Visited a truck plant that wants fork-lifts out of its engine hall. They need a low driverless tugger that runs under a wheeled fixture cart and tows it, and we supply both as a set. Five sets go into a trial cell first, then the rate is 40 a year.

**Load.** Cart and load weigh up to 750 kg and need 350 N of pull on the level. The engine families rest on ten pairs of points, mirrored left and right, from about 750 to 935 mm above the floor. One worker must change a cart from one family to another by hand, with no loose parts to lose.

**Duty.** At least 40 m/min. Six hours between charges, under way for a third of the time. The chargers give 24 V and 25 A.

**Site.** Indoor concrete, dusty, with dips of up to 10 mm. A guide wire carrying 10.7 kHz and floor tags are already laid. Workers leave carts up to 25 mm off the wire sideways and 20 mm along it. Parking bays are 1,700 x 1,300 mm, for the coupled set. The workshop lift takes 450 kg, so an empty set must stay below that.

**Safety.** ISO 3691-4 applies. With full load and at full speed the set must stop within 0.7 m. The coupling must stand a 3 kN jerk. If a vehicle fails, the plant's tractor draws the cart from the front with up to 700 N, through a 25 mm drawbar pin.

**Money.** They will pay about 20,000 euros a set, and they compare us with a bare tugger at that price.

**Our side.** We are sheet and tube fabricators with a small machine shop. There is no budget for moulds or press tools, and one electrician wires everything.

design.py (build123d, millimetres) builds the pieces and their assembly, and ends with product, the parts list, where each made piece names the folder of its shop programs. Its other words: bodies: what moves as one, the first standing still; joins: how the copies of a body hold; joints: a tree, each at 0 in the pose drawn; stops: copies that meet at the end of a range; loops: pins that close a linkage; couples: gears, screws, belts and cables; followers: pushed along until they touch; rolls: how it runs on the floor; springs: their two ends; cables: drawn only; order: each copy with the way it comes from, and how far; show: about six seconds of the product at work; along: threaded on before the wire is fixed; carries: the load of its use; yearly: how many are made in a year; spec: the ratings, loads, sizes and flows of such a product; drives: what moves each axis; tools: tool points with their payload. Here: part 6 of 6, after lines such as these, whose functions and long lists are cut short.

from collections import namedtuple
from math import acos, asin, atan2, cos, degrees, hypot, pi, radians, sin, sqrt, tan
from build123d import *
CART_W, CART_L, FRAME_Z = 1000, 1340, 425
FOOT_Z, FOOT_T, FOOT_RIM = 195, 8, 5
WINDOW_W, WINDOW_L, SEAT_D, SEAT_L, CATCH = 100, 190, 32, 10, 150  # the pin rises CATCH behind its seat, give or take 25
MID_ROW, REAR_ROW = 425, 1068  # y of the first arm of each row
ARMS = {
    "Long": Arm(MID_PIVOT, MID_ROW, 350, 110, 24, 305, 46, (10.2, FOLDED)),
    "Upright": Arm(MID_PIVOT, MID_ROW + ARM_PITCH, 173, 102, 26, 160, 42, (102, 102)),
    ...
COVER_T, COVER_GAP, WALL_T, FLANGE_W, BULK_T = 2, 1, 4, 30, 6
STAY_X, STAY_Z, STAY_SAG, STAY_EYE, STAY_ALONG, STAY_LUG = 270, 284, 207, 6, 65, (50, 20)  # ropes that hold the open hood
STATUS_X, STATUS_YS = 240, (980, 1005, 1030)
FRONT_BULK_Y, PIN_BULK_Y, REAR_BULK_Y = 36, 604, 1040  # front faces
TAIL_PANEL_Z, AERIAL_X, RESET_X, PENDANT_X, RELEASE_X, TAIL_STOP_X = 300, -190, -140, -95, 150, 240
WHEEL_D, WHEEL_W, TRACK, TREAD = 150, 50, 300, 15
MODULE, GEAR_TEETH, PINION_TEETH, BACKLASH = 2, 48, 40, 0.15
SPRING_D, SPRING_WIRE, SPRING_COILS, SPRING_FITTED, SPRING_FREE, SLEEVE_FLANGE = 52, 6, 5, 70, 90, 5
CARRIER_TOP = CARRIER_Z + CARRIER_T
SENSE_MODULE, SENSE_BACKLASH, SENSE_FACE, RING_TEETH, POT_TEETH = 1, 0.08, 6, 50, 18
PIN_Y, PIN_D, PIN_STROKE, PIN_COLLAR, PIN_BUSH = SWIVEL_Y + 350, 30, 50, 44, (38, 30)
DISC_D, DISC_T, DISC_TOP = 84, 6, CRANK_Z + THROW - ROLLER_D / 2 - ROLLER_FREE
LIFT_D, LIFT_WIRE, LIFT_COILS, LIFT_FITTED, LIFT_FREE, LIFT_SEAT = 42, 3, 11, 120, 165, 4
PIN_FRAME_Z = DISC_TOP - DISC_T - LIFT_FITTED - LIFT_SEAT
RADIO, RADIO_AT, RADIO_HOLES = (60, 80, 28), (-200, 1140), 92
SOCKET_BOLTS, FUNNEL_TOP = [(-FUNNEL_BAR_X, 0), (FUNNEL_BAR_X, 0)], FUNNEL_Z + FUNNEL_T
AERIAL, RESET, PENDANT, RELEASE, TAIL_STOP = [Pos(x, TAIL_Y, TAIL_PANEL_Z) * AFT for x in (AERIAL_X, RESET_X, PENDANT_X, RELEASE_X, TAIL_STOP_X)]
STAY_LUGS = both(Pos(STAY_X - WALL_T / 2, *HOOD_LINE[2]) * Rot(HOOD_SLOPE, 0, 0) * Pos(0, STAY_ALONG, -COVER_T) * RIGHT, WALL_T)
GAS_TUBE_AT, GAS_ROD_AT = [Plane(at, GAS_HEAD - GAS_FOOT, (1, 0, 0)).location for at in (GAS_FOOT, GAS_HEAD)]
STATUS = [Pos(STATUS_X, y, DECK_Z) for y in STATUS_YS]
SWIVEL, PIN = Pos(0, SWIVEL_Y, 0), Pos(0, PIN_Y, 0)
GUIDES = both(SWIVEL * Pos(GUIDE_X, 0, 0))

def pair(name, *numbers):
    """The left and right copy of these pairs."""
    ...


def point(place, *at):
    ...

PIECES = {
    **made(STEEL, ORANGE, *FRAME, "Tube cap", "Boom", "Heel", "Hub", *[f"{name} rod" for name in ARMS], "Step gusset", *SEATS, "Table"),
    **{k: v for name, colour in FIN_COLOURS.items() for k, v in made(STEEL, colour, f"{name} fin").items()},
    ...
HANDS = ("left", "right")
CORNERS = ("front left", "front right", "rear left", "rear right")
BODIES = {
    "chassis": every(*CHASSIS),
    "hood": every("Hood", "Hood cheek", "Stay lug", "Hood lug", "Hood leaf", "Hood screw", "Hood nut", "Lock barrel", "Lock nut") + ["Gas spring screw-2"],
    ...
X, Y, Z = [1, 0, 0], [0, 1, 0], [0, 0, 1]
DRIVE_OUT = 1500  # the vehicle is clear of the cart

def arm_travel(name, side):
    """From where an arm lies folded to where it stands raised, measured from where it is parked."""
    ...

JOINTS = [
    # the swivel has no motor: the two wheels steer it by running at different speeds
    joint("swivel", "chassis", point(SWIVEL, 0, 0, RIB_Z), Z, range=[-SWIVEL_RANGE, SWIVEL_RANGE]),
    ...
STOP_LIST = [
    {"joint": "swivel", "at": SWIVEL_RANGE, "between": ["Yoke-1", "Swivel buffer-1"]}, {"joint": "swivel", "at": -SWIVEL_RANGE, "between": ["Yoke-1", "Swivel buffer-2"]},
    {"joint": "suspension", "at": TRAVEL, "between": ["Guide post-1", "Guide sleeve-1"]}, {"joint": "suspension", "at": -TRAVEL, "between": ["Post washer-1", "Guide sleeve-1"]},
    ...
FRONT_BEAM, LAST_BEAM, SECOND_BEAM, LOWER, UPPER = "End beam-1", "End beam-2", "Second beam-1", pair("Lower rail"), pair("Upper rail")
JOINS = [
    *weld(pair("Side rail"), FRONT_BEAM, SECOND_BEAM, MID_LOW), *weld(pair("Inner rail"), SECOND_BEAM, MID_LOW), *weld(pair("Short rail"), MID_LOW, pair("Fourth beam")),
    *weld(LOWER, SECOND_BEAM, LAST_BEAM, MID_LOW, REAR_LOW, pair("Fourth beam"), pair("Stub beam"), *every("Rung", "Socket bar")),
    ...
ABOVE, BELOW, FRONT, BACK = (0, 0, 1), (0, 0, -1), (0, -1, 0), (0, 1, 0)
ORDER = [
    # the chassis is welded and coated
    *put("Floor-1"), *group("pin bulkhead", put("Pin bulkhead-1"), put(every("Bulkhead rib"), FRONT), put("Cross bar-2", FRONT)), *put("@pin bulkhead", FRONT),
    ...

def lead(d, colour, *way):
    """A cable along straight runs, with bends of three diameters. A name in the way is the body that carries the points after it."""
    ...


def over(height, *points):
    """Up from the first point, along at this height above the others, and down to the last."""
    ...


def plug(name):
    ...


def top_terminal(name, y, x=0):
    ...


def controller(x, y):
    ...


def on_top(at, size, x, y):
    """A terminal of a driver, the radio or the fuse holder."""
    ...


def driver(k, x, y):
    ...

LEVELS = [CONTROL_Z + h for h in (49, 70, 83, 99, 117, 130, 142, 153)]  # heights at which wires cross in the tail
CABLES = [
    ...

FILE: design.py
    # pendant socket: the spare battery's minus, the stop and enabling contacts, the bus
    lead(3, "black", point(PENDANT, 6, 0, -35), *over(LEVELS[7], point(PENDANT, 6, 0, -56), top_terminal("Minus block", 14, 0))),
    lead(4, "yellow", point(PENDANT, 0, 6, -35), *over(LEVELS[7], point(PENDANT, 0, 6, -92), controller(-28, -21))),
    lead(4, "violet", point(PENDANT, -6, 0, -35), *over(LEVELS[2], point(PENDANT, -6, 0, -92), plug("pendant"))),
    # serial bus, aerial and status lamps
    *[lead(4, "violet", *over(LEVELS[0], plug(f"{hand} driver"), driver(k, -34, 44 * k - 22))) for k, hand in enumerate(HANDS)],
    lead(4, "violet", *over(LEVELS[0], plug("radio"), (RADIO_AT[0] + 30, plug("radio")[1] - 4), on_top(RADIO_AT, RADIO, 0, -28))),
    lead(3, "black", *over(TAIL_PANEL_Z, on_top(RADIO_AT, RADIO, AERIAL_X - RADIO_AT[0], 34), point(AERIAL, 0, 0, -16))[:-1]),
    *[lead(3, "grey", *over(LEVELS[6], point(lamp, 0, 0, -20), (plug(f"status {k + 1}")[0], STATUS_YS[k]), plug(f"status {k + 1}"))) for k, lamp in enumerate(STATUS)],
    # wire ropes with a crimped eye at each end, slack under the shut hood
    *[lead(3, "grey", *[(hand * STAY_X, FRONT_BULK_Y + y, z) for y, z in ((BULK_T, STAY_Z + STAY_EYE / 2), (18, STAY_Z + STAY_EYE / 2), (45, STAY_SAG))], "hood",
           (hand * STAY_X, 150, STAY_SAG), point(lug, 0, -STAY_LUG[1], WALL_T / 2)) | {"finish": "steel"}
      for hand, lug in zip((-1, 1), STAY_LUGS)],
]

TOW, STEER = 900, 50
LOAD_Z = 850
TOWED_KG, CART_KG, PULL = 750, 130, 350


def steered(angle):
    """The wheels turn against each other and swing the module on the spot."""
    return {"swivel": angle, "left wheel": -angle * TRACK / WHEEL_D, "right wheel": angle * TRACK / WHEEL_D}


def raised(side):
    return {f"{HANDS[side]} {name.lower()} arm": arm_travel(name, side)[1] for name in ("Front", "Long", "Side", "Steep")}


product = {
    "name": "Underride tugger with fixture cart",
    "yearly": 40,
    "pieces": PIECES,
    "bodies": BODIES,
    "joins": JOINS,
    "joints": JOINTS,
    "stops": STOP_LIST,
    "couples": [*[{"follows": f"{hand} pinion", "drive": f"{hand} wheel", "ratio": -GEAR_TEETH / PINION_TEETH, "between": [f"Pinion-{k + 1}", f"Axle gear-{k + 1}"]} for k, hand in enumerate(HANDS)],
                {"follows": "angle sensor", "drive": "swivel", "ratio": -RING_TEETH / POT_TEETH, "between": ["Sensor pinion-1", "Swivel gear-1"]}],
    "followers": [{"joint": "pin", "between": ["Pin disc-1", "Roller outer-1"], "toward": 1}, {"joint": "latch", "between": ["Latch-1", "Tow pin-1"], "toward": -1}],
    "loops": [{"between": ["gas rod", "hood"], "at": point(GAS_ROD_AT), "axis": X}],
    "springs": [*[{"copy": f"Suspension spring-{k + 1}", "from": ["carrier", point(at, 0, 0, CARRIER_TOP)], "to": ["swivel", point(at, 0, 0, CARRIER_TOP + SPRING_FITTED)]} for k, at in enumerate(GUIDES)],
                {"copy": "Lift spring-1", "from": ["chassis", point(PIN, 0, 0, PIN_FRAME_Z + LIFT_SEAT)], "to": ["pin", point(PIN, 0, 0, DISC_TOP - DISC_T)]}],
    # 0.64 N m at 3000 rpm through 30:1 at 85 %: 16 N m at 100 rpm, 47 m/min, 425 N from the pair
    "drives": [*[{"joint": f"{hand} wheel", "by": [f"Gearhead-{k + 1}", f"Motor shaft-{k + 1}"], "rated": 16, "peak": 32, "speed": 600, "brake": True} for k, hand in enumerate(HANDS)],
               {"joint": "crank", "by": ["Worm gearbox-1", "Worm shaft-1"], "rated": 12, "peak": 24, "speed": 90}],
    "rolls": {"along": [0, -1, 0], "wheels": [*[[f"{hand} wheel", f"Drive tyre-{k + 1}"] for k, hand in enumerate(HANDS)], *[[f"{hand} rear wheel", f"Rear castor tyre-{k + 1}"] for k, hand in enumerate(HANDS)],
                                              *[[f"{corner} castor", f"Castor tyre-{k + 1}"] for k, corner in enumerate(CORNERS)]]},
    "cables": CABLES,
    "order": ORDER,
    "show": [{"move": raised(0) | {"crank": 180}, "seconds": 0.7}, {"move": raised(1) | {"roll": -CATCH, "hitch": -CATCH}, "seconds": 0.7},
             {"move": {"crank": 360}, "seconds": 0.7}, {"move": {"roll": 0, "hitch": 0}, "seconds": 0.8}, {"move": {"roll": TOW}, "seconds": 1.5},
             {"move": steered(STEER), "seconds": 0.7}, {"move": steered(-STEER), "seconds": 1}, {"move": steered(0), "seconds": 0.5},
             {"move": {"crank": 540}, "seconds": 0.7}, {"move": {"roll": TOW + DRIVE_OUT, "hitch": DRIVE_OUT}, "seconds": 2}],
    # the load is towed: it lies in the raised cradles and weighs on the cart's castors, not on the vehicle
    "tools": [{"on": UPPER[0], "at": [0, (ARMS["Upright"].y + REAR_ROW) / 2, LOAD_Z], "payload_kg": TOWED_KG - CART_KG}],
    "carries": [{"on": pair("Cradle pad", 2) + pair("Long cradle pad"), "newtons": 10 * (TOWED_KG - CART_KG)}],
    "spec": {"size": [CART_W + 2 * FOOT_RIM, None, None], "grams": 350000, "volts": 24, "run_hours": 6,
             "loads": [{"on": "Tow pin-1", "newtons": 3000, "way": Y, "at": [0, PIN_Y, FUNNEL_TOP]}, {"on": "Tow eye-1", "newtons": 2 * PULL, "way": list(FRONT)}],
             "work": [{"drive": "crank", "by": "motor", "out": "pin", "travel": PIN_STROKE, "rated": 12000}]},
}
